**Background**

Field-survey schools, rescue trainers and small inspection firms need one aircraft that can film a site and also carry tools or samples to it. They order from a catalogue and travel by car. The product is a folding, battery-powered quadcopter with a stabilised daylight and thermal camera and a place to strap on cargo. We are a small machining and plastics shop. We cannot cut fibre laminate, and two people do all the assembly.

**Goals**

- Carry 5 kg of cargo, strapped on and taken off by hand.
- Fly on the customers' 22.2 V, 12 Ah pack, which weighs 1.5 kg: at least 20 minutes without cargo and 7 minutes with 5 kg.
- Carry 40 N of lift at each of the four rotors.
- Pan the camera 130° each way, and tilt it from 45° up to straight down.
- Fold and lock the arms by hand, without tools.

**Constraints**

- Volume: 300 aircraft a year.
- Mass: 1,650 g without the battery.
- Packed size: a case 480 x 220 x 160 mm inside, with the propellers taken off and the aerials left on. A spanner is allowed for the propellers.
- The camera must not touch the ground when the aircraft stands level without cargo.
- Use is outdoors in dry weather.
- Cost to make: under €2,500, cameras included. Tooling for the whole product: under €20,000.
- Motors, cameras, radios and other electronics may be bought in.

# The design

**What has to be lifted**

I start with the heaviest take-off. My mass count comes to about 1.90 kg for the aircraft, and with the 1.5 kg pack and 5 kg of cargo the total is 8.40 kg. That is 82 N, or 20.6 N a rotor in hover. The required 40 N a rotor gives 160 / 82 = 1.95 times the weight, but the battery socket allows that for only ten seconds. At its lasting 90 A the ratio is about (90 / 72)^(2/3) = 1.16, so climbing and steering with cargo must be flight-tested.

Propeller diameter decides the hover time. At equal thrust, induced power rises as diameter falls, so a 10-inch propeller needs 1.3 times the power of a 13-inch one. With 13 inches I estimate 72 A from the pack in loaded hover. Using 80% of the charge, that is 12 x 0.8 x 60 / 72 = 8.0 minutes. The 10-inch propeller would give about 6.2 and miss the target. A 15-inch propeller is 381 mm across and needs longer, heavier arms. I take 13 x 8 inch with three blades, on a motor rectangle of 390 x 360 mm. The discs are 330 mm across, so they clear each other by 60 and 30 mm.

Each rotor is driven directly by an outrunner of 660 rpm/V. Its torque constant is 9.55 / 660 = 0.0145 N m/A. Loaded hover needs about 0.4 N m, or 29 A with the no-load current, against a rating of 0.5 N m. Full thrust needs about 0.8 N m, or 56 A, against a 1.0 N m peak, a 70 A winding and 80 A for each channel of the bought speed controller. Two 686 bearings, 21 mm apart between centres, carry the shaft.

**Getting 203 mm arms into the case**

The arms measure 203 mm from fold axis to motor. If the front pair folded forward and the rear pair backward, the length would be 2 x (59 + 203 + 24) = 572 mm, too long for the case. So the rear arms fold forward and the front arms backward, each through 117.5°. On one level they would collide, because their paths cross beside the body. I hang the rear pair under the top plate and lay the front pair on the bottom plate. The plates are 35 mm apart, the arms differ by 27 mm in height, and the crossed 7 mm arms keep 20 mm between their faces for leads and covers. One joint is the other turned over, so clamp plates, posts, washers and levers are common to both ends.

Carbon laminate would be the light choice for plates and arms, but we cannot cut it. I use 7075-T6 and mill pockets in the hidden faces. The plates are 3.5 mm thick, with 0.8 mm skins between ribs. Under each arm two rails taper from 5.4 to 2.2 mm wide, braced by 1 mm diagonals. At the start of this truss the moment is 40 N x 161 mm = 6.4 N m. The two rails alone have a modulus of 10.8 x 7² / 6 = 88 mm³, which gives 73 MPa. For the whole frame I estimate 130 MPa at the worst spot, with the motors rising 6.5 mm. Both figures need a load test.

**A lock that does not live on friction**

A screw clamp would need a tool, so each joint has a cam lever. It pulls an M5 stud against three disc springs, set to 280 N with 3 x 0.16 = 0.48 mm of travel, and settles on a flat 15° past centre. Acetal washers on both faces of the arm let it swing without scoring.

Friction alone gives about 280 N x 0.2 x 2 faces x 16 mm = 1.8 N m. A 10 N sideways knock at the motor makes 2.0 N m and would turn the arm. So the lever carries a hardened 3 mm pin that drops 6.5 mm into a slot in the arm. That knock and the motor's 1 N m peak together put 3.0 / 0.0295 = 102 N on it, or 14 MPa in shear. A spacer pressed into the clamp plate stops the arm both open and folded.

The three motor leads run along each arm under a cover and pass the pivot in a free loop. They snap into a comb before their solder pads, so folding bends no solder. I estimate a tightest bend of 8 mm radius on a 3 mm lead. That suits a joint moved by hand, but not a driven one.

**Camera in front, cargo below**

The gimbal has three direct-drive motors with hollow shafts for the harness. Even if all 76 g of moving parts sat 5 mm off an axis, the torque would be 0.004 N m, against 0.02 rated. Four dampers of 0.6 N/mm carry about 90 g, so the gimbal rides at 26 Hz, below the rotors' turning rate of roughly 63 to 140 Hz.

The cargo strap loops round two bars of a laser-cut holder under the belly. At full lift each bar takes 5 x 9.81 x 1.95 / 2 = 48 N over a 26 mm span. Even with hinged ends that is about 30 MPa in its 3.5 x 3 mm section. The bars lie 17 mm outside the posts, so the holder's 7 x 3 mm middle takes 48 x 17 = 816 N mm, or 78 MPa, against about 500 at yield for 7075-T6. Four threaded posts carry this load past the belly housing, which then only has to hold and protect the regulator board.

**Where the tooling money goes**

€20,000 will not buy moulds for nineteen kinds of housing and bracket at 300 aircraft a year. Those are printed in PA12 powder, which also allows sleeves, combs and ducts in one piece. The money goes into the left- and right-hand propellers, moulded in nylon 6 with short glass fibre at 600 of each a year. Pivot posts, shafts and motor bases are turned. Speed controller, gimbal motors, cameras and radios are bought.

A 60 A battery plug would overheat at 72 A, so I fit an XT90 panel socket. Two 8 AWG leads run from it to the speed controller. The regulator board fuses its 5 V and 12 V supplies separately, so a fault in the camera or video radio leaves the flight controller alive.

**Assembly and service**

Motors go onto the arms first. The front joints are stacked upside down and closed with the bottom plate. Then come the speed controller, the housings and the rear joints. Leads are soldered and snapped into their combs before the flight controller covers the pads. The top plate goes on with the gimbal already built on it, followed by the levers. The belly comes next, and the four foot screws release it again. Battery pads, aerials and propellers are last. Whether two people can build 300 a year this way is not shown; a first build must be timed.

**Verdicts**

- 5 kg cargo: missed until the aircraft has legs, and the lift is still to be tested. Hover thrust and the strap's bars suffice by the figures above. The feet are only 10 mm high, so a deeper load touches the ground first. The aircraft must be held or set on a stand while loading, and the load is not dropped in flight. Landing on its load, it can tip over with the rotors turning. Legs fitted by hand must be added, set wider than the feet and reaching below the deepest load; their size has to be worked out, and they add mass.
- Flight time: 8 minutes loaded and 12 x 0.8 x 60 / 21 = 27 minutes empty, by estimated currents that leave out the legs; to be tested, with the legs on when loaded.
- 40 N a rotor: to be tested. A hood as wide at the blades as at its foot would leave the front ones about 4 mm, and 2 mm at full thrust. Blades flex and a strike could bring the aircraft down, so the hood draws in by 3 mm on each side at their height, which still lets the gimbal's controller sway inside it. That leaves about 7 mm, and I expect 5 mm at full thrust. A full-thrust run with the hood off must show that the blades stay out of its space. Full thrust also draws 160 A through a 90 A socket, so I set the flight controller to limit anything above 90 A to ten seconds. The main supply has no fuse, because a blown one would drop the aircraft.
- Camera: met, with pan ±150° and tilt from 60° up to 110° down.
- Folding and locking by hand: folding is met with the propellers off, rear arms first; locking is missed. The front levers pivot 27 mm above the floor and swing 55 mm down, so the aircraft must be held up to open them. The lever has no second catch; the over-centre cam alone keeps it shut. Shaken open in flight, it would free the arm, so each lever needs a spring catch released by a finger. What the catch hooks on, and how strong its spring must be, have to be worked out.
- 22.2 V pack: met for voltage. The pack lies on two rubber pads on the top plate, which has ways for two 20 mm straps. Two hook-and-loop straps of 20 x 450 mm, about 7 g each, are to come in the box, but aren't in the model or its parts list yet. Fit and balance are to be tested.
- Mass: missed. Body 620 g, arms 4 x 180, rotors 4 x 108, levers 40, gimbal 76 and pack straps 14 make 1,902 g, which is 252 g over. The 40 N sizes the motors and we cannot cut laminate, so I ask the buyer: are 1,902 g plus legs and catches acceptable? 
- Case: to be checked, because the legs must go in too and have no size yet. The aircraft alone fits, at about 425 x 182 x 136 mm with propellers and legs off, levers shut and aerials on. With the propellers on, only one side folds fully.
- Camera off the ground: met, with 11 mm when level. I estimate 4 mm at the worst tilt and roll, so it needs flat ground. The feet stand only 43 x 53 mm apart, so the pack must be strapped on in balance, and tipping about 6° forward brings the camera down.
- Dry weather: to be tested for dust and heat. Motors and air slots are unsealed, so rain is excluded.
- Making cost and tooling: not costed. Printed housings, bought electronics and only two propeller moulds serve them. Before release, quotes for all parts and moulds, and the assembly hours, must be added up against €2,500 and €20,000.

The model that follows still has only the short feet and plain levers. I will not release it until both are changed, the blades have passed their full-thrust run, the costs have been added up and the buyer has answered on mass.

design.py (build123d, millimetres) builds the pieces and their assembly, and ends with product, the parts list, where each made piece names the folder of its shop programs. Its other words: bodies: what moves as one, the first standing still; joins: how the copies of a body hold; joints: a tree, each at 0 in the pose drawn; after: joints that move first; holds_by: the pair that keeps a setting, or hand, or load; lifted: off the floor for this move; stops: copies that meet at the end of a range; cables: drawn only; order: each copy with the way it comes from, and how far; show: about six seconds of the product at work; in_place: wound, tied or threaded where it sits; yearly: how many are made in a year; spec: the ratings, loads, sizes and flows of such a product; drives: what moves each axis; tools: tool points with their payload; balances: it walks, flies, swims or balances; tolerances: datums, sizes and fits that matter, by piece. Part 1 of 4:

FILE: design.py
"""Folding 13-inch camera and cargo quadcopter. The nose points to -y; left and right are the aircraft's own, so left is +x."""
import math

from build123d import *


# ---- Rubber feet, which keep the camera off the ground
RUBBER_FOOT_D = 15  # diameter at the product
RUBBER_FOOT_D2 = 12.5  # diameter at the floor
RUBBER_FOOT_H = 10  # height
RUBBER_FOOT_HOLE = 3.3  # hole for the screw
RUBBER_FOOT_SINK = 6.8  # recess for the screw's head
RUBBER_FOOT_SEAT = 2.8  # from the product to the face under the screw's head
RUBBER_FOOT_WASHER = 8.4  # washer's outside diameter
RUBBER_FOOT_BUSH = 5.5  # the washer's bush, which stands on the holder, so that the screw clamps no rubber

# ---- Airframe
MOTOR_X, MOTOR_Y = 195, 180  # half of the motor rectangle
PIVOT_X, PIVOT_Y = 32.5, 59  # fold axes
ARM_L = math.hypot(MOTOR_X - PIVOT_X, MOTOR_Y - PIVOT_Y)
ARM_ANGLE = math.degrees(math.atan2(MOTOR_Y - PIVOT_Y, MOTOR_X - PIVOT_X))
FOLD = 117.5  # from open to folded
PLATE_T, ARM_T, WASHER_T = 3.5, 7, 0.5
JOINT_PLAY = 0.1  # frees the arm while its lever is open; the cam springs the ears shut
ARM_GAP = ARM_T + 2 * WASHER_T + JOINT_PLAY
HOLDER_T, BELLY_H = 3, 25
BELLY_Z = RUBBER_FOOT_H + HOLDER_T
KEEL = BELLY_Z + BELLY_H  # the underside of the bottom plate
BAY_H = 35  # between the bottom and top plates
DECK = KEEL + PLATE_T
CEILING = DECK + BAY_H
TOP = CEILING + PLATE_T
MID = DECK + BAY_H / 2  # the front joints are the rear ones turned over about this height
JOINT_H = ARM_GAP + PLATE_T  # arm, washers and clamp plate
WAIST = 26  # half width of the plates between the arms
CUTTER_R, POCKET_R = 1.6, 2.2  # inside corners of outlines and of pockets
SKIN, RIM, RIB = 0.8, 1.2, 1  # what the pockets leave
LEAD_IN = 0.4
M2_CLEAR, M3_CLEAR, M4_CLEAR, M5_CLEAR = 2.4, 3.4, 4.5, 5.2
M3_SINK, M4_SINK, M2_SINK = 6.8, 9, 4.6  # countersinks for ISO 10642
SPACERS = [(21.5, 44.5), (-21.5, 44.5), (0, 70.5)]  # rear clamp plate; the outer two stop the arms, open and folded
SPACER_D, SPIGOT_D, SPIGOT_L, SPIGOT_PRESS, SPACER_TAP = 6, 4.5, 3.2, 0.03, 5.5  # a spacer's spigot is pressed into the clamp plate
NOSE_POST, TAIL_POST = (18.5, -99), (16, 114)  # standoffs
STRAP_Y, STRAP_W, STRAP_GAP, SPAR_X = (-17.5, 12.5), 21, 2, (16, 19)  # the battery's two 20 mm straps pass under the top plate's spars and leave above the folded arms
PEG_X, PEG_D, PEG_H, PEG_Y = 23.3, 2, 2, ((-18, 25), (-31, -2.5))  # pegs of the side panels in the bottom and the top plate
STACK_PITCH = 30.5  # standard flight stack, M3
NOSE_Y, NOSE_HOLLOW, TAIL_Y = -115, 10, 119  # front corners of the bottom plate, the room between them for the gimbal's sway, and the rear edge of the top plate

# ---- Fold joint, in the arm's own plan: s along it from the pivot, t across, negative on the side it folds to
EAR_R, EAR_IN, EAR_OUT, EAR_Y = 33, -15.5, 11.5, 76
ROOT_R = 13.3
HEEL_R, HEEL_START = 18.4, 158  # the heel meets the spacer when the arm is open
JOURNAL_D, JOURNAL_PLAY, JOURNAL_HOLE, JOURNAL_SEAT, PIVOT_CLEAR = 6, 0.06, 6.05, 1.5, 4.2  # the post's journal before it is hard anodised, and its seat in the body plate
POST_D, POST_L, POST_TAP, POST_EDGE = 8, BAY_H - JOINT_H, 8, 0.3
STUD_S, STUD_D, STUD_EDGE = 16, 5, 0.6
STUD_SLOT = 5.6
STUD_TOP, STUD_L, STUD_THREAD = 4, 39.5, (11, 11)  # reach past the cross pin's axis, length, and threads at the pin and the nut
LOCK_S, LOCK_D, LOCK_L, LOCK_EDGE, LOCK_SLOT, LOCK_SWING = 29.5, 3, 28, 0.3, 3.1, 7.5
LOCK_NOSE, LOCK_TIP, LOCK_FUNNEL, LOCK_FLARE = 3, 0.8, 0.6, 1.5  # the pin's taper and the slot's funnel draw in an arm that is 2.5 degrees short
LOCK_END = LOCK_S - 0.6  # the slots run on past the pin, so that it never stops the lever
PRESS, BEARING_PRESS = 0.02, 0.01  # interference of the lock pins, and of the motor bearings in their seats
CAM_R, CAM_THROW, OVER_CENTRE, LEVER_OPEN = 7.75, 1.25, 15, 90
CAM_FLAT = 3.5  # past centre the cam settles on this flat, which stops the lever
CAM_WASHER_D, CAM_WASHER_T = 16, 2
KEY_X, KEY_W, KEY_H, KEY_PLAY = (-3.6, 7.4), 7.2, 2, 0.06  # a key under the cam washer lies in the plate
GUIDE_X, GUIDE_H, GUIDE_PLAY = (1.6, 7), 3.5, 0.1  # a guide on it stands in the lever's slot and keeps the lever in line
CAM_CENTRE = (-CAM_THROW * math.sin(math.radians(OVER_CENTRE)), -CAM_THROW * math.cos(math.radians(OVER_CENTRE)))
CAM_H = CAM_WASHER_T + CAM_R - CAM_CENTRE[1]  # cross pin over the plate
CROSS_PIN_D, CROSS_PIN_PLAY, CROSS_PIN_EDGE = 9, 0.05, 0.4
LEVER_W, LEVER_L, LEVER_FLAT, LEVER_TIP_Z, LEVER_TIP_R = 14, 55, 20, -5.5, 7.2
LEVER_TOP, LEVER_UNDER = CAM_R + CAM_CENTRE[1], STUD_D / 2
LEVER_SLOT, LEVER_SLOT_X = 6, (-2, 10)
LEVER_EYE, LEVER_EYE_X = 8, (29, 51)
SPRING_D, SPRING_BORE, SPRING_T, SPRING_SET, SPRINGS = 10, 5.2, 0.5, 0.59, 3  # disc springs in series, each 0.75 high when free; the nut sets them to 280 N

# ---- Arm
ARM_IN, ARM_OUT, ARM_NECK = -13.5, 11.5, 11.5
PAD = [(-36, ARM_NECK, 25), (-1, 26.5, 6), (8, 23.5, 2), (10.5, 21.5, 2), (19, 17.5, 1), (19.8, 13.5, 2), (27, 4, 1)]  # from the motor's axis
MOTOR_PCD, MOTOR_RELIEF = 30, 10  # the usual four M4 on a 30 mm circle, and room under the shaft
PAD_FLOOR, PAD_RIB = 2, 8  # under the motor's screws
TRUSS_S, TRUSS_BAYS, RAIL_W = (42, 152), 6, (5.4, 2.2)  # the underside's rails taper, and diagonals brace them
LEAD_SLOT_S, LEAD_SLOT = -37, (22, 10.5, 4)
CLIP_S, CLIP_PITCH, CLIP_L, CLIP_H = 38.5, 15.5, 6.5, 8.4
LEAD_RISE = 5.7  # the clip lifts the leads over the clamp plate
LEAD_D, LEAD_PITCH = 3, 3.1  # 16 AWG motor leads
# Each lead's pad, the angles at which it rises and leans inward from it, and its run to the first corner; the lead on the outside of the fold passes under the other two, which widens their loops
LEAD_ENDS = [(2, 8, 8, 21.5), (0, 30, 0, 20.5), (1, 22, 5, 17.5)]
LEAD_COMB_X, LEAD_COMB_Y, LEAD_COMB_Z, LEAD_COMB_MOUTH = 7, (28.6, 31), (DECK + 8.5, DECK + 17), 2.2  # they snap into a comb on the side panel, so that folding bends no solder
COVER_S, COVER_WALL = (54, 152), 0.9
COVER_LAND_T, COVER_LAND_W, COVER_LAND_L = 5.5, 2, (12, 6)  # lands in the truss, on which both ends of a rear arm's cover are bonded

# ---- Motor 4214, from the face of the arm
FOOT_D, FOOT_H, LEG_W, SCALLOP_R = 38, 6.5, 7.6, 11
TUBE_D, SHOULDER_D, TUBE_TOP = 17, 19.5, 29.5
BEARING_686, BEARING_Z, BEARING_LAND = (6, 8.2, 13, 5), 3.5, 11.5  # bore, inner ring, outside, width
STATOR_D, STATOR_H, STATOR_Z, SLOTS, POLES, AIR_GAP = 42, 14, 12.5, 12, 14, 0.25
BELL_D, CAN_BORE, CAN_MOUTH, CAN_Z, CAN_TOP, CAN_EDGE = 48.5, 46.5, 45.5, 9, 28.5, 0.2
CAN_SEAT, CAN_LIP, CAN_STEP = 44.9, 43.9, 0.5  # the wall is thicker behind the magnets, whose flux it returns
GLUE_GAP = 0.05
RIM_TOP, CONE_TOP, SEAT_D, SEAT_Z = 31.2, 37.8, 15, 39
CAP_UNDER, CAP_FLAT_D, CAP_BORE, CAP_PRESS = 33, 26, 6.5, 0.03
SERRATIONS, SERRATION_DEPTH = 12, 0.4  # grooves of 90 degrees in the seat, which grip the propeller
SPOKES, SPOKE_W, WINDOW_R = 6, 4, (8.8, 21.6)
SHAFT_D, SHAFT_PLAY, COLLAR_D, SHAFT_END, SHAFT_TOP, SHAFT_THREAD, SHAFT_TAP, SHAFT_BORE = 6, 0.02, 8, 2.7, 60, 10, 6, 2.5

# ---- Propeller 13 x 8, three blades, from its seat
PROP_R, PROP_PITCH, BLADES = 165, 203, 3
HUB_D, HUB_H, HUB_BORE, HUB_DRAFT = 23, 13, 6.05, 1
HUB_POCKET_R, HUB_POCKET_H, HUB_RIB = (5.6, 9.2), 10, 2  # cored from below
EDGE_Z, EDGE_LAND = 10.2, 0.6  # height of the leading edge; both edges end in a land
# radius, reach ahead of and behind the blade's axis, thickness, and the drop of the trailing edge where it is flatter than the pitch
BLADE = [(6, 6.6, 6.4, 3.6, 3.6), (16, 8, 8.2, 3.8, 5.2), (26, 9.4, 11, 3.6, 8.2), (38, 10.4, 13.2, 3.3, 9.9), (52, 11, 13.8, 3, 10), (68, 11, 13.4, 2.7, 9.2),
         (86, 10.6, 12.4, 2.4, 7.8), (105, 9.7, 11.2, 2.1, None), (125, 8.1, 9.5, 1.8, None), (145, 6.3, 7.5, 1.5, None), (PROP_R, 4.4, 5.2, 1.2, None)]
PROP_TURN = {1: -5.4, -1: -54.6}

# ---- Gimbal, from the centre of the head
GIMBAL = (0, -151, KEEL - 4.5)
FACE_Y, FACE_W, FACE_H, FACE_R, FACE_T = -20, 29.6, 37.6, 8.8, 1.4
HEAD = [(FACE_Y, 32, 40, 10), (-11, 38, 43, 12.5), (0, 41.5, 44, 16), (10, 38, 39.5, 16), (19, 24, 25, 11)]  # y, width, height, corner
HEAD_WALL, HEAD_EDGE, LENS_Z, WINDOW_D, WINDOW_T, BEZEL_H = 1.4, 1, 9.4, 12, 0.8, 0.5
CAMERA_W, CAMERA_Y, LENS_D, CAMERA_PITCH = 15, (-9, 3), 11, 11
CARRIER_T, CARRIER_X = 2, 11
CHEEK_D, BOSS_X, CHEEK_X, CHEEK_WALL_X, CHEEK_SPIGOT = 24, 22.4, (23, 30.5), (26.5, 28.5), 21
COLLAR_OD, COLLAR_SWAY, NECK_Z, YAW_Z = 25, 2, 30.2, 33  # the collar meets the chin before a moving link meets the frame
COLLAR_WAIST, COLLAR_TAPER = 21, (39, 41.5)  # over the chin's floor the collar draws in, so that it has its sway behind the prows of chin and hood too
SERVO_D, SERVO_H, SERVO_FOOT_PCD, SERVO_BELL_PCD, SERVO_BORE, SERVO_PLATE = 18, 9, 12, 10, 4.5, 2.6  # gimbal motors
SERVO_WALL = 2  # what their M2 screws pass
YOKE_Y, YOKE_H, YOKE_JOINT_X = 26, 12, -16.5
ROLL_Y = YOKE_Y + SERVO_WALL
SPINE_Y, SPINE_T, SPINE_W, SHROUD_H = ROLL_Y + SERVO_H, 3, 17, 5
BEARING_688 = (8, 10.6, 16, 5)
AXLE_COLLAR_D, AXLE_EDGE, AXLE_HOLE = 10, 0.3, 4  # the axle floats in its hole until it is screwed tight, in line with the motor
YAW, ROLL, PITCH_DOWN, PITCH_UP, OVERRUN = 150, 40, 110, 60, 4  # the lugs meet OVERRUN past the controller's range
LUG_R, LUG_HALF, LUG_H = (9.7, 10.9), 10, 1.8  # stop lugs
DAMPER_H, DAMPER_D, DAMPER_WALL, DAMPER_LIP, MOUNT_T = 6, 8.6, 0.9, (6.2, 1.4), 2  # 0.6 N/mm each: the gimbal rides at 26 Hz, under the rotors' 63 to 140
HARNESS_D, SERVO_LEAD_D, GROOVE_W, GROOVE_H = 1.1, 0.9, 3.4, 2.6  # micro-coaxial bundles, and bundles of 34 AWG phase or 36 AWG sensor cores

# ---- Housings
WALL, SIDE_X, PLAY = 1.2, 24.3, 0.2
PILOT_D, BOSS_D = 1.7, 5.2  # for tapping screws 2.2
HOOD = [(TOP, -167, 28.6, -160, -114.5), (TOP + 11, -166, 29.4, -158.5, -114.5), (TOP + 15, -164.5, 26.2, -157.2, -115.2), (TOP + 36.5, -152, 25, -137, -120)]  # z, prow, half width, corner, back; from the third row up it is narrow, 7 clear of the blade tips
HOOD_TAPER = 1.5  # over the plate its front corners draw in
HOOD_STEP = [(TOP, 14, -98), (HOOD[-1][0], 14, -109)]  # z, half width, back
CHIN = [(TOP - 9, -165.5, 19, -160.5, -114.5), HOOD[0]]
TAIL = [(DECK, [(SIDE_X, EAR_Y + PLAY), (25.5, 112, 40), (31.5, 168, 5), (26, 176, 5), (0, 181, 30)]),
        (TOP, [(SIDE_X, EAR_Y + PLAY), (20.8, 112, 40), (21.5, 138, 3), (13, 144.5, 5), (0, 150, 6)])]
SOCKET_Y, SOCKET_SCREWS, SOCKET_PINS, SOCKET_SKIN = 133, 30, 11, 2.4
BELLY_X, BELLY_Y, BELLY_R = 31, (-39.5, 23), 4
BELLY_MID = sum(BELLY_Y) / 2
HOLDER_X, HOLDER_BAR, SLING_W, SLING_T, SLING_SAG = 40, 3.5, 25, 1.2, 7  # the holder's bars, and the load's strap on them
POD, POD_Z = [(30, 86.5, 4), (40, 113, 8), (40, 152, 3)], KEEL - 21  # the radio's housing under the tail
ANTENNA_X, ANTENNA_Y, ANTENNA_Z, ANTENNA_LEAN, ANTENNA_L, ANTENNA_W, ANTENNA_T, ANTENNA_SLANT, ANTENNA_SEAM = 33.5, 166, KEEL - 10, 45, 119, 12.5, 4.8, 20, 10
PAD_T, GRIP_PITCH, GRIP_W, GRIP_DEPTH = 3, 7, 0.4, 0.3

# ---- Electronics
BOARD_T, BOARD_R, STACK_SPACER, GROMMET_H = 1.6, 2, 8, 4
ESC_SIZE, ESC_Z = (42, 56), DECK + STACK_SPACER  # the speed controller
ESC_PHASE_X, ESC_POWER_X, ESC_PAD_Y, ESC_PAD_H = (9.6, 14, 18.4), 3.6, 25, 0.5
FLIGHT_SIZE, FLIGHT_HOLE = (42, 53), 4
FLIGHT_Z = ESC_Z + BOARD_T + STACK_SPACER + (GROMMET_H - BOARD_T) / 2
FLIGHT_PLUGS = {"speed controller": (0, -1), "satellite": (12.5, -1), "gimbal": (-12, -1), "receiver": (12, 1), "power": (0, 1), "radio": (-12, 1)}  # x, and which edge
REGULATOR_SIZE, REGULATOR_AT, REGULATOR_HOLES, REGULATOR_HOLE = (46, 42), (0, -8.5, BELLY_Z + 6.5), (39, 35), 2.7
REGULATOR_PLUGS = {"battery": (0, 16.5), "flight": (-8.5, -16.5), "radio": (5.5, -3), "gimbal": (-3, -10), "processor": (5.5, -16.5)}
CONTROLLER_SIZE, CONTROLLER_Y, CONTROLLER_HOLES, CONTROLLER_LIFT = (40, 32), -140, (20, 26), 4.5
POWER_LEAD_D, POWER_LEAD_Z, COMB_Y = 6.3, DECK + 18.5, (84, 86.4)  # 8 AWG battery leads, and the comb that they snap into
RADIO_SIZE, RADIO_Y, RADIO_HOLES = (36, 50, 15), 121, (26, 40)
RECEIVER_AT, CAPACITOR_AT, CAPACITOR_D, CAPACITOR_L, SATELLITE_Y = (0, 97), (-14.5, 46, DECK + 7.5), 12.5, 25, -132


# ======== Helpers
MIN = (Align.CENTER, Align.CENTER, Align.MIN)


def polar(r, angle):
    return r * math.cos(math.radians(angle)), r * math.sin(math.radians(angle))


def on_arm(s, t):
    """A point of the rear left arm's plan, in the plan of the body."""
    (a, b), (c, d) = polar(s, ARM_ANGLE), polar(t, ARM_ANGLE + 90)
    return PIVOT_X + a + c, PIVOT_Y + b + d


def both(points):
    """The points and their mirror images across the middle of the aircraft."""
    return [(side * p[0], *p[1:]) for p in points for side in (1, -1)]


def four(dx, dy, x=0, y=0):
    """The corners of a hole pattern."""
    return [(x + a * dx / 2, y + b * dy / 2) for a in (1, -1) for b in (1, -1)]


def whole(half):
    """A half outline, closed by its mirror image."""
    return list(half) + [(-p[0], *p[1:]) for p in reversed(half) if p[0]]


def outline(corners):
    """A flat face through corners (x, y), or (x, y, radius) where one is rounded."""
    spots, runs = [Vector(c[0], c[1]) for c in corners], []
    for k, c in enumerate(corners):
        here, back, ahead = spots[k], (spots[k - 1] - spots[k]).normalized(), (spots[(k + 1) % len(spots)] - spots[k]).normalized()
        half = math.radians(back.get_angle(ahead)) / 2
        if len(c) > 2 and c[2]:
            run = c[2] / math.tan(half)
            runs.append((here + back * run, here + (back + ahead).normalized() * (c[2] / math.sin(half) - c[2]), here + ahead * run))
        else:
            runs.append((here,))
    edges = []
    for run, following in zip(runs, runs[1:] + runs[:1]):
        if len(run) > 1:
            edges.append(Edge.make_three_point_arc(*run))
        edges.append(Edge.make_line(run[-1], following[0]))
    face = Face(Wire(edges))
    return face if face.normal_at().Z > 0 else -face


def level(z):
    return Plane.XY.offset(z)


def across(x):
    """The plane at x whose own axes are y and z."""
    return Plane.YZ.offset(x)


def station(y):
    """The plane at y whose own axes are x and z; it faces the nose."""
    return Plane.XZ.offset(-y)


def prism(corners, z0, z1):
    return Solid.extrude(level(z0) * outline(corners), (0, 0, z1 - z0))


def block(x0, x1, y0, y1, z0, z1):
    return Solid.make_box(abs(x1 - x0), abs(y1 - y0), abs(z1 - z0), Plane((min(x0, x1), min(y0, y1), min(z0, z1))))


def rod(d, start, way, length):
    return Solid.make_cylinder(d / 2, length, Plane(start, z_dir=way))


def turned(profile):
    """The solid of a half section (radius, z) about z."""
    return Solid.revolve(Plane.XZ * outline(profile), 360, Axis.Z)


def sunk(at, way, d, sink, depth, recess=1):
    """A countersunk hole that enters at a point and runs along way; it may lie in a recess."""
    cone = (sink - d) / 2
    return Plane(at, z_dir=way) * turned([(0, -recess), (sink / 2, -recess), (sink / 2, 0), (d / 2, cone), (d / 2, depth), (0, depth)])


def fan_shape(r0, r1, start, end):
    """A flat ring sector."""
    middle = (start + end) / 2
    return Face(Wire([Edge.make_line(polar(r0, start), polar(r1, start)), Edge.make_three_point_arc(polar(r1, start), polar(r1, middle), polar(r1, end)),
                      Edge.make_line(polar(r1, end), polar(r0, end)), Edge.make_three_point_arc(polar(r0, end), polar(r0, middle), polar(r0, start))]))


def strip(a, b, width):
    """A flat bar with round ends, from centre to centre."""
    with BuildSketch(mode=Mode.PRIVATE) as bar:
        with Locations(((a[0] + b[0]) / 2, (a[1] + b[1]) / 2)):
            SlotCenterToCenter(math.dist(a, b), width, rotation=math.degrees(math.atan2(b[1] - a[1], b[0] - a[0])))
    return bar.sketch.face()


def pockets(area, rim, lands, ribs):
    """What a cutter clears of an area, inside its rim and round lands (x, y, diameter) and ribs (from, to, width)."""
    kept = [strip(a, b, width + 2 * POCKET_R) for a, b, width in ribs]
    with BuildSketch(mode=Mode.PRIVATE) as centres:
        add(Face(area.outer_wire().offset_2d(-rim - POCKET_R)))
        for x, y, d in lands:
            with Locations((x, y)):
                Circle(d / 2 + POCKET_R, mode=Mode.SUBTRACT)
        add(kept, mode=Mode.SUBTRACT)
    return [Face(face.outer_wire().offset_2d(POCKET_R), [wire.offset_2d(-POCKET_R) for wire in face.inner_wires()]) for face in centres.faces() if face.area > 4]


def hollows(layers, thickness):
    """The solids that layers (faces, floor) take from a plate's underside."""
    return [Solid.extrude(face, (0, 0, thickness - floor)) for faces, floor in layers for face in faces]


def near(shapes, *points):
    """The vertex or edge nearest to each point."""
    return [shapes.sort_by_distance(Vector(*p))[0] for p in points]


EAR_START = (WAIST - on_arm(0, EAR_IN)[0]) / math.cos(math.radians(ARM_ANGLE))
EAR_END = (EAR_Y - 1 - on_arm(0, EAR_OUT)[1]) / math.sin(math.radians(ARM_ANGLE))
# The ear that grips an arm's root; its end is an arc about the pivot, with an open notch for the lock pin
EAR = [(*on_arm(EAR_START, EAR_IN), 4), on_arm(math.sqrt(EAR_R ** 2 - EAR_IN ** 2), EAR_IN), on_arm(math.sqrt(EAR_R ** 2 - EAR_OUT ** 2), EAR_OUT), (*on_arm(EAR_END, EAR_OUT), 4)]
LOBE = [(WAIST, 30, 6), (41, 60, 4), (37, 67, 4), (27.5, 73, 3)]  # round the far end of a post
NOSE_FORK, FORK_GAP = (23.8, -158), 14.5  # the top plate forks round the gimbal's base
DAMPERS, DAMPER_HOLE = both([(19.2, -152.5), (6.5, -120)]), 4
HOOD_SCREWS, CHIN_SCREWS = both([(19.5, -119)]), both([(17.5, -141.8)])
HOLDER_POSTS, POD_SCREWS = four(43, 53, 0, BELLY_MID), both([(19, 90.5), (24, 148)])
BELLY_SCREWS = four(55.6, 50, 0, BELLY_MID)
PEGS = [both([(PEG_X, y) for y in row]) for row in PEG_Y]
PROCESSOR_AT, PROCESSOR_PITCH = (0, -90), 20
STACK = four(STACK_PITCH, STACK_PITCH)
PROCESSOR_SCREWS = four(PROCESSOR_PITCH, PROCESSOR_PITCH, *PROCESSOR_AT)
RADIO_SCREWS = four(*RADIO_HOLES, 0, RADIO_Y)


def forward(points):
    return [(p[0], -p[1], *p[2:]) for p in points]


def ears(way):
    """Both ears' rounded ends, their notches for the lock pins and their slots for the cam washers' keys: way 1 at the rear, -1 at the front."""
    ends, notches, mouths = [], [], []
    for side in (1, -1):
        spot = lambda s, t: (side * on_arm(s, t)[0], way * on_arm(s, t)[1])
        a, b = (spot(math.sqrt(EAR_R ** 2 - t ** 2), t) for t in (EAR_IN, EAR_OUT))
        face = Face(Wire([Edge.make_three_point_arc(a, spot(EAR_R, 0), b), Edge.make_line(b, a)]))
        ends.append(face if face.normal_at().Z > 0 else -face)
        notches += [strip(spot(LOCK_END, 0), spot(EAR_R + 2, 0), LOCK_SLOT), strip(spot(STUD_S + KEY_X[0] + KEY_W / 2, 0), spot(STUD_S + KEY_X[1] - KEY_W / 2, 0), KEY_W + KEY_PLAY)]
        mouths += [spot(EAR_R, t * LOCK_SLOT / 2) for t in (1, -1)]
    return ends, notches, mouths


PIVOTS, STUDS = both([(PIVOT_X, PIVOT_Y)]), both([on_arm(STUD_S, 0)])
# Holes of each plate: places, diameter, and the countersink on its outer face
TOP_HOLES = [(PIVOTS, PIVOT_CLEAR, None), (forward(PIVOTS), M4_CLEAR, M4_SINK), (SPACERS + both([NOSE_POST, TAIL_POST]), M3_CLEAR, M3_SINK),
             (DAMPERS, DAMPER_HOLE, None), (HOOD_SCREWS + CHIN_SCREWS, M2_CLEAR, None)]
BOTTOM_HOLES = [(forward(PIVOTS), PIVOT_CLEAR, None), (PIVOTS, M4_CLEAR, M4_SINK), (forward(SPACERS) + both([NOSE_POST, TAIL_POST]) + STACK, M3_CLEAR, M3_SINK),
                (HOLDER_POSTS, M3_CLEAR, None), (RADIO_SCREWS + PROCESSOR_SCREWS, M2_CLEAR, None), (POD_SCREWS, 2, None)]  # the last are tapped M2
CLAMP_HOLES = [(PIVOTS, JOURNAL_D, None), (STUDS, M5_CLEAR, None), (SPACERS, SPIGOT_D, None)]
BOTTOM_SUNK, CLAMP_SUNK = [(HOLDER_POSTS, M3_CLEAR, M3_SINK)], [(SPACERS, SPIGOT_D, SPIGOT_D + LEAD_IN)]  # countersinks on the inner face
# Blind seats in the inner face: places, diameter, depth
TOP_SEATS, BOTTOM_SEATS = ([(pivots, JOURNAL_HOLE, JOURNAL_SEAT), (pegs, PEG_D + 2 * PLAY, PEG_H + 0.4)] for pivots, pegs in ((PIVOTS, PEGS[1]), (forward(PIVOTS), PEGS[0])))
REAR_WINDOW = [(3, 91, CUTTER_R), (17, 94, CUTTER_R), (19, 75, CUTTER_R), (14.5, 65, CUTTER_R)]
HOOD_WAY_Y = -101.7  # the cables rise into the hood here
TOP_WINDOWS = [REAR_WINDOW, [(-x, y, r) for x, y, r in REAR_WINDOW], whole([(5.5, 23, CUTTER_R), (1.7, 52, CUTTER_R)]),
               whole([(0, 2.5), (16, 3, CUTTER_R), (0, 11, 20)]), whole([(0, -25, 3), (13, -20.5, CUTTER_R), (0, -15.5, 3)]),
               whole([(0, -45.5, 12), (10, -50.5, CUTTER_R), (4.5, -68, 3)]), whole([(8, HOOD_WAY_Y - 2.2, 2), (8, HOOD_WAY_Y + 2.2, 2)])]
BOTTOM_WINDOWS = [whole([(10.5, -36, 3), (10.5, 20, 3)]), whole([(6, 38, 3), (6, 76, 3)]), whole([(11, 108, 3), (11, 136, 3)]),
                  whole([(6.5, -81, 3), (6.5, -99, 3)])]  # cable ways and lightening; the last opens the processor's card slot
CLAMP_WINDOW = whole([(14, 41.5, 3), (21, 53, 3), (20, 64.5, 3)])
TOP_HALF = [(FORK_GAP, GIMBAL[1] + FORK_GAP, FORK_GAP - 0.5), (FORK_GAP, NOSE_FORK[1], 2), (*NOSE_FORK, 4)] + forward(LOBE[::-1]) + EAR + [(26, EAR_Y, 3), (21, TAIL_Y, 2)]
BOTTOM_HALF = [(12, NOSE_Y + NOSE_HOLLOW, 20), (25.5, NOSE_Y, 2), (26, -EAR_Y, 8)] + forward(EAR[::-1]) + LOBE + [(26, 116, 20), (29, 153, 4)]
CLAMP_HALF = [(17, 38, 6), (*EAR[0][:2], 2)] + EAR[1:] + [(26, EAR_Y)]
# Ribs of each plate's left half, between its pockets: from, to, width
SPAR, SPAR_W = sum(SPAR_X) / 2, SPAR_X[1] - SPAR_X[0]
cross_ribs = lambda *ys: [((0, y), (WAIST, y), RIB) for y in ys]
EAR_RIBS = [(on_arm(3, 0), on_arm(EAR_R, 0), 23), (on_arm(-9, 0), on_arm(0, 0), 10), (on_arm(0, 0), SPACERS[0], 6)]
turned_over = lambda ribs: [(*forward([a, b]), width) for a, b, width in ribs]
TOP_RIBS = [*EAR_RIBS, ((0, PIVOT_Y), PIVOTS[0], 5), ((SPAR, -40), (SPAR, 40), SPAR_W), ((SPAR, 40), SPACERS[0], SPAR_W), ((SPAR, -40), (PIVOT_X, -PIVOT_Y), SPAR_W),
            ((0, 70.5), (0, PIVOT_Y), RIB), *cross_ribs(-106, -74, -40, -12, 15, 98), (DAMPERS[2], HOOD_SCREWS[0], RIB), ((0, -120), DAMPERS[2], RIB),
            *[(a[:2], b[:2], 2 * RIB) for a, b in zip(REAR_WINDOW, REAR_WINDOW[1:] + REAR_WINDOW[:1])]]
BOTTOM_RIBS = [*turned_over(EAR_RIBS), ((0, -PIVOT_Y), (PIVOT_X, -PIVOT_Y), 4), ((23.5, -44), (23.5, 34), 4), ((23.5, 34), (PIVOT_X + 2, PIVOT_Y), 4), ((0, -70.5), (0, -PIVOT_Y), RIB),
               *cross_ribs(-78, 24, 82, 141), *[((STACK_PITCH / 2, y), (WAIST, y), 3) for y in (-STACK_PITCH / 2, STACK_PITCH / 2)], (TAIL_POST, (WAIST, TAIL_POST[1]), RIB)]
CLAMP_RIBS = [*EAR_RIBS, ((0, 66), (PIVOT_X, 66), 3), ((0, 40), SPACERS[0], 4), ((0, 70.5), (0, 76), 3), ((0, 53), (12, 53), 22)]


def plate_pockets(half, ribs, holes):
    """Every hole keeps a land."""
    lands = [(x, y, (sink or d + 1.6) + 0.6) for places, d, sink in holes for x, y in places]
    return pockets(outline(whole(half)), RIM, lands, ribs + [(*both([a])[1:], *both([b])[1:], w) for a, b, w in ribs])


def top_pockets():
    ways = [outline([(side * x, y + n * STRAP_W / 2, POCKET_R) for x, n in ((SPAR_X[1], -1), (WAIST + 4, -1), (WAIST + 4, 1), (SPAR_X[1], 1))]) for y in STRAP_Y for side in (1, -1)]
    edge = [((WAIST - 4, STRAP_Y[0] - STRAP_W / 2 - 6), (WAIST - 4, STRAP_Y[1] + STRAP_W / 2 - 2), 8)]
    return [(plate_pockets(TOP_HALF, TOP_RIBS + edge, TOP_HOLES + [(PEGS[1], PEG_D + 2 * PLAY, None)]), SKIN), (ways, PLATE_T - STRAP_GAP)]


def bottom_pockets():
    return [(plate_pockets(BOTTOM_HALF, BOTTOM_RIBS, BOTTOM_HOLES + BOTTOM_SUNK), SKIN)]


def clamp_pockets():
    return [(plate_pockets(CLAMP_HALF, CLAMP_RIBS, CLAMP_HOLES), SKIN)]


def plate(half, way, windows, holes, seats=(), layers=(), sunk_inside=()):
    """A flat plate on z = 0, its outer face up. A body plate has seats, and takes the lock."""
    ends, notches, mouths = ears(way)
    cavities = hollows(layers, PLATE_T)
    with BuildPart() as piece:
        with BuildSketch() as plan:
            add(outline(whole(half)))
            add(ends)
            tips = [(side * x, way * y) for x, y in EAR[1:3] for side in (1, -1)]
            fillet(near(plan.vertices(), *tips), 2)
            if seats:
                add(notches, mode=Mode.SUBTRACT)
                fillet(near(plan.vertices(), *mouths), LOCK_FLARE)
            add([outline(w) for w in windows], mode=Mode.SUBTRACT)
        extrude(amount=PLATE_T)
        for places, d, sink in holes:
            with Locations(*[(x, y, PLATE_T) for x, y in places]):
                CounterSinkHole(d / 2, sink / 2, counter_sink_angle=90) if sink else Hole(d / 2)
        cavities += [rod(d, (x, y, 0), (0, 0, 1), depth) for places, d, depth in seats for x, y in places]
        cavities += [sunk((x, y, 0), (0, 0, 1), d, sink, PLATE_T) for places, d, sink in sunk_inside for x, y in places]
        add(cavities, mode=Mode.SUBTRACT)
    return piece.part


def make_top_plate():
    return plate(TOP_HALF, 1, TOP_WINDOWS, TOP_HOLES, TOP_SEATS, top_pockets())


def make_bottom_plate():
    """Drawn with its outer face up, and turned over about y in the aircraft."""
    return plate(BOTTOM_HALF, -1, BOTTOM_WINDOWS, BOTTOM_HOLES, BOTTOM_SEATS, bottom_pockets(), BOTTOM_SUNK)


def make_clamp_plate():
    """Its pockets face the arms."""
    return plate(CLAMP_HALF, 1, [CLAMP_WINDOW], CLAMP_HOLES, layers=clamp_pockets(), sunk_inside=CLAMP_SUNK)


STOP_R = math.hypot(SPACERS[0][0] - PIVOT_X, SPACERS[0][1] - PIVOT_Y)
STOP_AT = math.degrees(math.atan2(SPACERS[0][1] - PIVOT_Y, SPACERS[0][0] - PIVOT_X)) - ARM_ANGLE  # the spacer, seen from the open arm
STOP_ANGLE = STOP_AT + math.degrees(math.asin(SPACER_D / 2 / STOP_R)) + FOLD
MOTOR_HOLES = [polar(MOTOR_PCD / 2, 45 + 90 * k) for k in range(4)]
CLIP_HOLES = [(CLIP_S, t * CLIP_PITCH / 2) for t in (1, -1)]


ARM_PAD = [(ARM_L + s, t, r) for s, t, r in PAD]
LOCK_WAY = ((LOCK_END, 0), (LOCK_S + LOCK_SWING, 0))


def arm_edges(s):
    """The inner and the outer edge of the shank."""
    return ARM_IN - (ARM_NECK + ARM_IN) * (s - EAR_R) / (ARM_PAD[0][0] - EAR_R), ARM_OUT


def arm_pockets():
    """A truss under the shank, a hollow pad with a cross under the motor, a crescent round the pivot and a slot in the tongue."""
    (start, end), neck = TRUSS_S, ARM_PAD[0][0]
    rail = lambda s: RAIL_W[0] + (RAIL_W[1] - RAIL_W[0]) * min(1, (s - start) / (end - start))
    inside = lambda s, side: (s, arm_edges(s)[0] + rail(s) if side < 0 else arm_edges(s)[1] - rail(s))
    knots = [inside(start + (end - start) * k / TRUSS_BAYS, (-1) ** k) for k in range(TRUSS_BAYS + 1)]
    lands = [((s, t), (s + run, t), COVER_LAND_W) for s, run in zip(COVER_S, (COVER_LAND_L[0], -COVER_LAND_L[1])) for t in (COVER_LAND_T, -COVER_LAND_T)]
    shank = pockets(outline([inside(start, -1), inside(end, -1), inside(end, 1), inside(start, 1)]), 0, [], [(a, b, RIB) for a, b in zip(knots, knots[1:])] + lands)
    pad = outline([(end, -ARM_NECK)] + [(s, -t, r) for s, t, r in ARM_PAD] + ARM_PAD[::-1] + [(end, ARM_NECK)])
    rails = [((end, t), (neck + 6, 1.1 * t), 2 * RAIL_W[1]) for t in (ARM_NECK, -ARM_NECK)]
    cross = [((ARM_L, 0), (ARM_L + 2 * s, 2 * t), PAD_RIB) for s, t in MOTOR_HOLES]
    crescent = Face(Wire([Edge.make_three_point_arc(*[polar(8.4, a) for a in (45, 150, 255)])]).offset_2d(POCKET_R + 0.8))
    tongue = strip((STUD_S + 7.5, 6.3), (EAR_R, 6.3), 2 * POCKET_R + 0.8)
    return [(pockets(pad, RIM, [], rails), PAD_FLOOR), (shank + pockets(pad, RIM, [], rails + cross) + [crescent, tongue], SKIN)]


def make_arm():
    """Rear left and front right, its smooth face up."""
    slot_in, slot_out = STUD_S - STUD_SLOT / 2, STUD_S + STUD_SLOT / 2
    notch_r, cavities = STOP_R + SPACER_D, hollows(arm_pockets(), ARM_T)
    with BuildPart() as arm:
        with BuildSketch() as plan:
            add(outline([(0, ARM_IN), (EAR_R, ARM_IN)] + [(s, -t, r) for s, t, r in ARM_PAD] + ARM_PAD[::-1] + [(0, ARM_OUT)]))
            add(fan_shape(slot_in, slot_out, 0, 120), mode=Mode.SUBTRACT)  # the stud's arc
            add(fan_shape(ROOT_R, notch_r, -120, STOP_ANGLE), mode=Mode.SUBTRACT)  # its end meets the spacer when folded
            Circle(ROOT_R)
            with Locations((STUD_S, 0)):
                Circle(STUD_SLOT / 2, mode=Mode.SUBTRACT)
            heel_end = 360 + STOP_ANGLE - FOLD - 2 * (STOP_ANGLE - FOLD - STOP_AT)
            add(fan_shape(ROOT_R - 1, HEEL_R, HEEL_START, heel_end))
            fillet(near(plan.vertices(), polar(ROOT_R, STOP_ANGLE)), SPACER_D / 2)
            fillet(near(plan.vertices(), polar(ROOT_R, HEEL_START), polar(ROOT_R, heel_end)), 2)
            fillet(near(plan.vertices(), (math.sqrt(slot_out ** 2 - ARM_OUT ** 2), ARM_OUT), polar(HEEL_R, HEEL_START)), 1)
            add(strip(*LOCK_WAY, LOCK_SLOT), mode=Mode.SUBTRACT)
            with Locations((ARM_L + LEAD_SLOT_S, 0)):
                RectangleRounded(*LEAD_SLOT, mode=Mode.SUBTRACT)
            Circle(JOURNAL_D / 2, mode=Mode.SUBTRACT)
            with Locations(*CLIP_HOLES):
                Circle(1, mode=Mode.SUBTRACT)  # tapped M2
            with Locations((ARM_L, 0)):
                Circle(MOTOR_RELIEF / 2, mode=Mode.SUBTRACT)
                with Locations(*MOTOR_HOLES):
                    Circle(M4_CLEAR / 2, mode=Mode.SUBTRACT)
        extrude(amount=ARM_T)
        faces = arm.faces().filter_by(Plane.XY)
        chamfer([edge for face in faces for edge in near(face.inner_wires(), (LOCK_S, 0, face.center().Z))[0].edges()], LOCK_FUNNEL)
        chamfer(near(arm.edges().filter_by(GeomType.CIRCLE), (0, 0, 0), (0, 0, ARM_T)), LEAD_IN)
        add(cavities, mode=Mode.SUBTRACT)
    return arm.part


def make_mirrored_arm():
    arm = make_arm()
    with BuildPart() as other:
        add(mirror(arm, Plane.XZ, mode=Mode.PRIVATE))
    return other.part


def make_thrust_washer():
    """One lies on each face of a pair of arms; it goes over both journals, and so cannot turn."""
    lobe = [(*on_arm(s, t), r) for s, t, r in [(-12.5, -11, 9), (EAR_R - 3.5, -13, 2), (EAR_R - 1, 0, 20), (EAR_R - 3, 11, 2), (-12.5, 11, 9)]]
    notch = strip(on_arm(LOCK_END, 0), on_arm(EAR_R + 2, 0), LOCK_D + 1.4)
    with BuildPart() as washer:
        with BuildSketch():
            add(outline(lobe))
            add(outline([(0, PIVOT_Y + 1), (PIVOT_X, PIVOT_Y + 1), (PIVOT_X, PIVOT_Y + 7), (0, PIVOT_Y + 7)]))
            with Locations(PIVOTS[0]):
                Circle(JOURNAL_D / 2 + 0.15, mode=Mode.SUBTRACT)
            with Locations(STUDS[0]):
                Circle(STUD_D / 2 + 0.4, mode=Mode.SUBTRACT)
            add(notch, mode=Mode.SUBTRACT)
            mirror(about=Plane.YZ)
        extrude(amount=WASHER_T)
    return washer.part


# ======== Fold locks
POST_TOP = BAY_H + JOURNAL_SEAT
JOURNAL = [((JOURNAL_D - JOURNAL_PLAY) / 2 - POST_EDGE, POST_TOP), ((JOURNAL_D - JOURNAL_PLAY) / 2, POST_TOP - POST_EDGE), ((JOURNAL_D - JOURNAL_PLAY) / 2, POST_L), (POST_D / 2, POST_L)]


def make_pivot_post():
    """Stands on the far body plate. Clamp plate, thrust washers and arm are stacked on its journal, whose end is screwed into its seat; bored right through."""
    r, c = POST_D / 2, POST_EDGE
    with BuildPart() as post:
        add(turned([(0, 0), (r - c, 0), (r, c)] + JOURNAL[::-1] + [(0, POST_TOP)]))
        add([rod(4 - THREAD_PITCH[4], (0, 0, 0), (0, 0, 1), POST_TOP), rod(4, (0, 0, 0), (0, 0, 1), POST_TAP), rod(4, (0, 0, POST_TOP), (0, 0, -1), POST_TAP)], mode=Mode.SUBTRACT)
    return post.part


SPIGOT = [((SPIGOT_D + SPIGOT_PRESS) / 2 - LEAD_IN, -SPIGOT_L), ((SPIGOT_D + SPIGOT_PRESS) / 2, LEAD_IN - SPIGOT_L), ((SPIGOT_D + SPIGOT_PRESS) / 2, 0), (SPACER_D / 2, 0)]


def make_spacer():
    """From the clamp plate's face; its length sets the arm's play."""
    with BuildPart() as spacer:
        add(turned([(0, -SPIGOT_L)] + SPIGOT + [(SPACER_D / 2, ARM_GAP), (0, ARM_GAP)]))
        add(tapped((0, 0, ARM_GAP), (0, 0, -1), 3, SPACER_TAP), mode=Mode.SUBTRACT)
    return spacer.part


THREAD_PITCH = {2: 0.4, 2.5: 0.45, 3: 0.5, 4: 0.7, 5: 0.8, 6: 1}


def drilled_for(d, depth):
    """Depth of the full tap drill under a thread of that depth."""
    return depth + 3 * THREAD_PITCH[d]


def tapped(at, way, d, depth):
    """A blind tapped hole with the tap drill's run-out and point."""
    core, end = (d - THREAD_PITCH[d]) / 2, drilled_for(d, depth)
    return Plane(at, z_dir=way) * turned([(0, 0), (d / 2, 0), (d / 2, depth), (core, depth), (core, end), (0, end + core / math.tan(math.radians(59)))])

def lever_side():
    """The cam and the handle, about the cross pin."""
    cx, cz = CAM_CENTRE
    neck, tip = (cx + CAM_R, LEVER_UNDER), [(LEVER_L, LEVER_TIP_Z - 1.4), (LEVER_L, LEVER_TIP_Z + 2.4)]
    with BuildSketch() as side:
        with BuildLine():
            ThreePointArc((cx, LEVER_TOP), (cx - CAM_R, cz), (cx, cz - CAM_R))
            Line((cx, cz - CAM_R), (cx + CAM_FLAT, cz - CAM_R))
            RadiusArc((cx + CAM_FLAT, cz - CAM_R), (cx + CAM_R, cz - CAM_FLAT), CAM_FLAT - CAM_R)
            Line((cx + CAM_R, cz - CAM_FLAT), neck)
            Line(neck, (LEVER_FLAT, LEVER_UNDER))
            TangentArc((LEVER_FLAT, LEVER_UNDER), tip[0], tangent=(1, 0))
            Line(*tip)
            TangentArc((LEVER_FLAT, LEVER_TOP), tip[1], tangent=(1, 0))
            Line((LEVER_FLAT, LEVER_TOP), (cx, LEVER_TOP))
        make_face()
        fillet(near(side.vertices(), neck), 2.8)
        fillet(near(side.vertices(), *tip), 1)
    return side.sketch


def make_cam_lever():
    """About its cross pin: x along the handle, z away from the plate."""
    side = lever_side()
    with BuildPart() as lever:
        with BuildSketch(Plane.XZ):
            add(side)
            Circle(CROSS_PIN_D / 2, mode=Mode.SUBTRACT)
        extrude(amount=LEVER_W / 2, both=True)
        with BuildSketch():
            with Locations((0.2, 0)):
                SlotOverall(2 * LEVER_L, 2 * LEVER_TIP_R)
            with Locations((sum(LEVER_EYE_X) / 2, 0)):
                SlotOverall(LEVER_EYE_X[1] - LEVER_EYE_X[0], LEVER_EYE, mode=Mode.SUBTRACT)
            with Locations((sum(LEVER_SLOT_X) / 2, 0)):
                SlotOverall(LEVER_SLOT_X[1] - LEVER_SLOT_X[0], LEVER_SLOT, mode=Mode.SUBTRACT)
            with Locations((LEVER_SLOT_X[1] - LEVER_SLOT / 2, 0)):
                RectangleRounded(LEVER_SLOT, LEVER_SLOT, CUTTER_R, mode=Mode.SUBTRACT)
            with Locations((LOCK_S - STUD_S, 0)):
                Circle((LOCK_D - PRESS) / 2, mode=Mode.SUBTRACT)
        extrude(amount=2 * CAM_R, both=True, mode=Mode.INTERSECT)
        add(block(-2 * CAM_R, sum(LEVER_SLOT_X) / 2, -LEVER_SLOT / 2, LEVER_SLOT / 2, -2 * CAM_R, LEVER_UNDER), mode=Mode.SUBTRACT)  # the bridge over it meets the stud when open
    return lever.part


def make_cross_pin():
    r, h, c = (CROSS_PIN_D - CROSS_PIN_PLAY) / 2, LEVER_W / 2, CROSS_PIN_EDGE
    with BuildPart() as pin:
        add(turned([(0, -h), (r - c, -h), (r, c - h), (r, h - c), (r - c, h), (0, h)]))
        Cylinder(STUD_D / 2, 2 * CROSS_PIN_D, rotation=(90, 0, 0), mode=Mode.SUBTRACT)  # tapped M5
    return pin.part


def make_cam_stud():
    """From the cross pin's end down; M5 at both ends, plain where it passes the arm."""
    r, c = STUD_D / 2, STUD_EDGE
    with BuildPart() as stud:
        add(turned([(0, 0), (r - c, 0), (r, -c), (r, c - STUD_L), (r - c, -STUD_L), (0, -STUD_L)]))
    return stud.part


def make_lock_pin():
    """From its nose up; hardened and ground."""
    r = LOCK_D / 2
    with BuildPart() as pin:
        add(turned([(0, 0), (LOCK_TIP / 2, 0), (r, LOCK_NOSE), (r, LOCK_L - LOCK_EDGE), (r - LOCK_EDGE, LOCK_L), (0, LOCK_L)]))
    return pin.part


def washer_key():
    return strip((KEY_X[0] + KEY_W / 2, 0), (KEY_X[1] - KEY_W / 2, 0), KEY_W)


def washer_guide():
    return outline([(x, side * (LEVER_SLOT - GUIDE_PLAY) / 2, r) for x, side, r in ((GUIDE_X[0], -1, 0.2), (GUIDE_X[1], -1, 1), (GUIDE_X[1], 1, 1), (GUIDE_X[0], 1, 0.2))])


def make_cam_washer():
    """From the plate's face, x along the arm."""
    key, guide = washer_key(), washer_guide()
    with BuildPart() as washer:
        Cylinder(CAM_WASHER_D / 2, CAM_WASHER_T, align=MIN)
        extrude(key, amount=KEY_H, dir=(0, 0, -1))
        chamfer(washer.edges().group_by(Axis.Z)[0], LEAD_IN)
        extrude(guide, amount=CAM_WASHER_T + GUIDE_H, dir=(0, 0, 1))
        Cylinder(M5_CLEAR / 2, 4 * GUIDE_H, mode=Mode.SUBTRACT)
    return washer.part


LEADS_W = 3 * LEAD_PITCH + 0.2


def make_wire_cover():
    length, w, h = COVER_S[1] - COVER_S[0], LEADS_W / 2, LEAD_D + 0.3
    with BuildPart() as cover:
        with BuildSketch(Plane.YZ):
            add(outline([(-w - COVER_WALL - 0.6, 0), (w + COVER_WALL + 0.6, 0), (w + COVER_WALL, h + COVER_WALL, 1.6), (-w - COVER_WALL, h + COVER_WALL, 1.6)]))
            add(outline([(-w, 0), (w, 0), (w, h, 0.8), (-w, h, 0.8)]), mode=Mode.SUBTRACT)
        extrude(amount=length)
    return cover.part


def make_wire_clip():
    with BuildPart() as clip:
        with BuildSketch():
            SlotCenterToCenter(CLIP_PITCH, CLIP_L, rotation=90)
        extrude(amount=CLIP_H)
        with Locations((0, CLIP_PITCH / 2, CLIP_H), (0, -CLIP_PITCH / 2, CLIP_H)):
            CounterSinkHole(M2_CLEAR / 2, M2_SINK / 2, counter_sink_angle=90)
        with BuildSketch(Plane.YZ):
            with Locations((0, LEAD_RISE)):
                SlotOverall(LEADS_W + 0.3, LEAD_D + 0.6)
        extrude(amount=CLIP_L, both=True, mode=Mode.SUBTRACT)
    return clip.part


# ======== Rotor drive: outrunner 4214, 660 rpm/V, twelve slots and fourteen poles. Bell and propeller are each balanced before they are fitted
BORE_686, RING_686, OD_686, W_686 = BEARING_686
BASE_OUTSIDE = [(FOOT_D / 2, 0), (FOOT_D / 2, FOOT_H), (SHOULDER_D / 2, FOOT_H), (SHOULDER_D / 2, STATOR_Z), ((TUBE_D - GLUE_GAP) / 2, STATOR_Z),
                ((TUBE_D - GLUE_GAP) / 2, TUBE_TOP - 0.5), ((TUBE_D - GLUE_GAP) / 2 - 0.5, TUBE_TOP)]
SEAT_R = (OD_686 - BEARING_PRESS) / 2
BASE_BORE = [(SEAT_R + 0.3, TUBE_TOP), (SEAT_R, TUBE_TOP - 0.3), (SEAT_R, TUBE_TOP - W_686), (BEARING_LAND / 2, TUBE_TOP - W_686),
             (BEARING_LAND / 2, BEARING_Z + W_686), (SEAT_R, BEARING_Z + W_686), (SEAT_R, 0.5), (SEAT_R + 0.5, 0)]


def make_motor_base():
    with BuildPart() as base:
        add(turned(BASE_OUTSIDE + BASE_BORE))
        with BuildSketch():
            Circle(FOOT_D)
            add(foot_plan(), mode=Mode.SUBTRACT)
            with Locations(*MOTOR_HOLES):
                Circle(2)  # tapped M4
        extrude(amount=FOOT_H, mode=Mode.SUBTRACT)
    return base.part


def foot_plan():
    """Four round-ended legs."""
    with BuildSketch() as plan:
        for angle in (45, -45):
            SlotCenterToCenter(MOTOR_PCD, LEG_W, rotation=angle)
        fillet(plan.vertices().sort_by_distance((0, 0, 0))[:4], SCALLOP_R)
    return plan.sketch


CAP_OUTSIDE = [((CAN_BORE - GLUE_GAP) / 2 - 0.3, STATOR_Z + STATOR_H), ((CAN_BORE - GLUE_GAP) / 2, STATOR_Z + STATOR_H + 0.3), ((CAN_BORE - GLUE_GAP) / 2, CAN_TOP), (BELL_D / 2, CAN_TOP),
               (BELL_D / 2, RIM_TOP - 1), (BELL_D / 2 - 1, RIM_TOP), (SEAT_D / 2, CONE_TOP), (SEAT_D / 2, SEAT_Z)]
CAP_INSIDE = [(CAP_BORE / 2, SEAT_Z), (CAP_BORE / 2, CAP_UNDER), (CAP_FLAT_D / 2, CAP_UNDER), (WINDOW_R[1] + 0.4, RIM_TOP - 1.6), (WINDOW_R[1] + 0.4, STATOR_Z + STATOR_H)]


def cap_window():
    with BuildSketch() as window:
        add(fan_shape(*WINDOW_R, -180 / SPOKES, 180 / SPOKES))
        for angle in (180 / SPOKES, -180 / SPOKES):
            Rectangle(BELL_D, SPOKE_W, rotation=angle, mode=Mode.SUBTRACT)
        fillet(window.vertices(), 2.1)
    return window.sketch


def make_motor_cap():
    window = cap_window()
    serration = Solid.extrude(across(CAP_BORE / 4) * outline([(0, SEAT_Z - SERRATION_DEPTH), (2 * SERRATION_DEPTH, SEAT_Z + SERRATION_DEPTH), (-2 * SERRATION_DEPTH, SEAT_Z + SERRATION_DEPTH)]), (SEAT_D / 2, 0, 0))
    with BuildPart() as cap:
        add(turned(CAP_OUTSIDE + CAP_INSIDE))
        with BuildSketch(level(CAN_TOP)):
            with PolarLocations(0, SPOKES):
                add(window)
        extrude(amount=SEAT_Z, mode=Mode.SUBTRACT)
        with PolarLocations(0, SERRATIONS):
            add(serration, mode=Mode.SUBTRACT)
    return cap.part


CAN_OUTSIDE = [(BELL_D / 2 - CAN_EDGE, CAN_Z), (BELL_D / 2, CAN_Z + CAN_EDGE), (BELL_D / 2, CAN_TOP)]
CAN_INSIDE = [(CAN_BORE / 2, CAN_TOP), (CAN_BORE / 2, STATOR_Z + STATOR_H), (CAN_SEAT / 2, STATOR_Z + STATOR_H - CAN_STEP), (CAN_SEAT / 2, STATOR_Z), (CAN_LIP / 2, STATOR_Z)]
CAN_FLARE = [(CAN_LIP / 2, STATOR_Z - CAN_STEP), (CAN_MOUTH / 2, CAN_Z)]  # the lip retains the magnets, and flares below them to clear the leads


def make_motor_can():
    with BuildPart() as can:
        add(turned(CAN_OUTSIDE + CAN_INSIDE + CAN_FLARE))
    return can.part


# Only the bearings' outer rings are pressed. The shaft slides through both inner rings up to its collar, and the O-ring preloads them
SHAFT_LOW = [((SHAFT_D - SHAFT_PLAY) / 2 - 0.3, SHAFT_END), ((SHAFT_D - SHAFT_PLAY) / 2, SHAFT_END + 0.3), ((SHAFT_D - SHAFT_PLAY) / 2, TUBE_TOP), (COLLAR_D / 2, TUBE_TOP)]
SHAFT_HIGH = [(COLLAR_D / 2, CAP_UNDER), ((CAP_BORE + CAP_PRESS) / 2, CAP_UNDER), ((CAP_BORE + CAP_PRESS) / 2, SEAT_Z - 0.9), (SHAFT_D / 2, SEAT_Z - 0.2),
              (SHAFT_D / 2, SHAFT_TOP - 0.7), (SHAFT_D / 2 - 0.7, SHAFT_TOP)]


def make_motor_shaft():
    """Hollow; M6 for the propeller's nut, M3 below for the retaining screw."""
    with BuildPart() as shaft:
        add(turned([(0, SHAFT_END)] + SHAFT_LOW + SHAFT_HIGH + [(0, SHAFT_TOP)]))
        add([rod(SHAFT_BORE, (0, 0, SHAFT_END), (0, 0, 1), SHAFT_TOP), rod(3, (0, 0, SHAFT_END), (0, 0, 1), SHAFT_TAP)], mode=Mode.SUBTRACT)
    return shaft.part


TOOTH_W, YOKE_D, SHOE_T, COIL_R, END_TURN = 2.8, 21.5, 1.2, (11.2, 19.3), 2.8


def make_stator_core():
    with BuildPart() as core:
        with BuildSketch(level(STATOR_Z)):
            Circle(YOKE_D / 2)
            with PolarLocations(STATOR_D / 2 - SHOE_T / 2, SLOTS):
                Rectangle(STATOR_D / 4, TOOTH_W, align=(Align.MAX, Align.CENTER))
            with PolarLocations(0, SLOTS):
                add(fan_shape(STATOR_D / 2 - SHOE_T, STATOR_D / 2, -12, 12))
            Circle(TUBE_D / 2, mode=Mode.SUBTRACT)
        extrude(amount=STATOR_H)
    return core.part


def make_stator_winding():
    """Twelve coils, and the ring of links that joins them."""
    with BuildPart() as coil:
        for r in COIL_R:
            with BuildSketch(Plane.YZ.offset(r)):
                with Locations((0, STATOR_Z + STATOR_H / 2)):
                    w = 2 * r * math.tan(math.pi / SLOTS) - 0.07 * r
                    RectangleRounded(w, STATOR_H + 2 * END_TURN, 2.4)
        loft()
        add(block(0, STATOR_D, -TOOTH_W / 2, TOOTH_W / 2, STATOR_Z, STATOR_Z + STATOR_H), mode=Mode.SUBTRACT)
    with BuildPart() as winding:
        with PolarLocations(0, SLOTS):
            add(coil.part)
        add(turned([(COIL_R[0] + 1, STATOR_Z - END_TURN - 0.6), (COIL_R[0] + 3, STATOR_Z - END_TURN - 0.6), (COIL_R[0] + 3, STATOR_Z - 1.5), (COIL_R[0] + 1, STATOR_Z - 1.5)]))
    return winding.part


def make_magnet_ring():
    """Fourteen arc magnets, parted by the ribs of their cage."""
    inner, outer = STATOR_D / 2 + AIR_GAP, (CAN_SEAT - GLUE_GAP) / 2
    with BuildPart() as ring:
        with BuildSketch(level(STATOR_Z)):
            Circle(outer)
            Circle(inner, mode=Mode.SUBTRACT)
            with PolarLocations(inner, POLES):
                Rectangle(outer - inner, 1.6, mode=Mode.SUBTRACT)
        extrude(amount=STATOR_H)
    return ring.part


PARTING_Z = EDGE_Z + 0.6


def blade_lines(row, hand):
    """The upper, middle and lower line of a section, each from the leading edge to the trailing edge."""
    r, ahead, behind, thick, drop = row
    chord = ahead + behind
    drop = drop or chord * PROP_PITCH / (2 * math.pi * r)
    lines = [[], [], []]
    for f in (0, 0.05, 0.15, 0.3, 0.5, 0.75, 1):
        swell = 2.6 * math.sqrt(f) * (1 - f)  # 1 at a third of the chord
        middle, half = EDGE_Z - drop * f + 0.12 * chord * f * (1 - f), (EDGE_LAND + (thick - EDGE_LAND) * swell) / 2
        for line, z in zip(lines, (middle + half, middle, middle - half)):
            line.append(Vector(r, hand * (ahead - chord * f), z))
    return lines


def blade_curve(points):
    return Edge.make_spline(points, parameters=[0, 0.09, 0.2, 0.35, 0.53, 0.76, 1])


def propeller_body(hand):
    """Hub and blades; the hub is widest at the leading edges, where the mould parts."""
    sections = []
    for row in BLADE:
        upper, _, lower = blade_lines(row, hand)
        sections.append(Wire([blade_curve(upper), Edge.make_line(upper[-1], lower[-1]), blade_curve(lower), Edge.make_line(lower[0], upper[0])]))
    blade, lean = Solid.make_loft(sections), math.tan(math.radians(HUB_DRAFT))
    with BuildPart() as body:
        add(turned([(0, 0), (HUB_D / 2 - lean * PARTING_Z, 0), (HUB_D / 2, PARTING_Z), (HUB_D / 2 - lean * (HUB_H - PARTING_Z), HUB_H), (0, HUB_H)]))
        with PolarLocations(0, BLADES):
            add(blade)
    return body.part


def hub_pockets():
    """Six pockets, drawn downward."""
    lean, cores = math.tan(math.radians(HUB_DRAFT)), []
    for k in range(2 * BLADES):
        faces = []
        for z in (0, HUB_POCKET_H):
            with BuildSketch(level(z)) as pocket:
                add(fan_shape(HUB_POCKET_R[0] + lean * z, HUB_POCKET_R[1] - lean * z, 0, 180 / BLADES))
                for angle in (0, 180 / BLADES):
                    Rectangle(HUB_D, HUB_RIB + 2 * lean * z, rotation=angle, mode=Mode.SUBTRACT)
                fillet(pocket.vertices(), 0.8)
            faces.append(pocket.sketch.face().outer_wire())
        cores.append(Solid.make_loft(faces, ruled=True).rotate(Axis.Z, k * 180 / BLADES))
    return cores


def propeller(hand):
    body, cores = propeller_body(hand), hub_pockets()
    with BuildPart() as piece:
        add(body)
        add(cores, mode=Mode.SUBTRACT)
        Hole(HUB_BORE / 2)
    return piece.part


def make_propeller_ccw():
    return propeller(1)


def make_propeller_cw():
    return propeller(-1)


# ======== Housings, printed in nylon powder
def shell_through(sections):
    """A solid through outlines (z, corners), with straight flanks between them."""
    return Solid.make_loft([(level(z) * outline(corners)).outer_wire() for z, corners in sections], ruled=True)
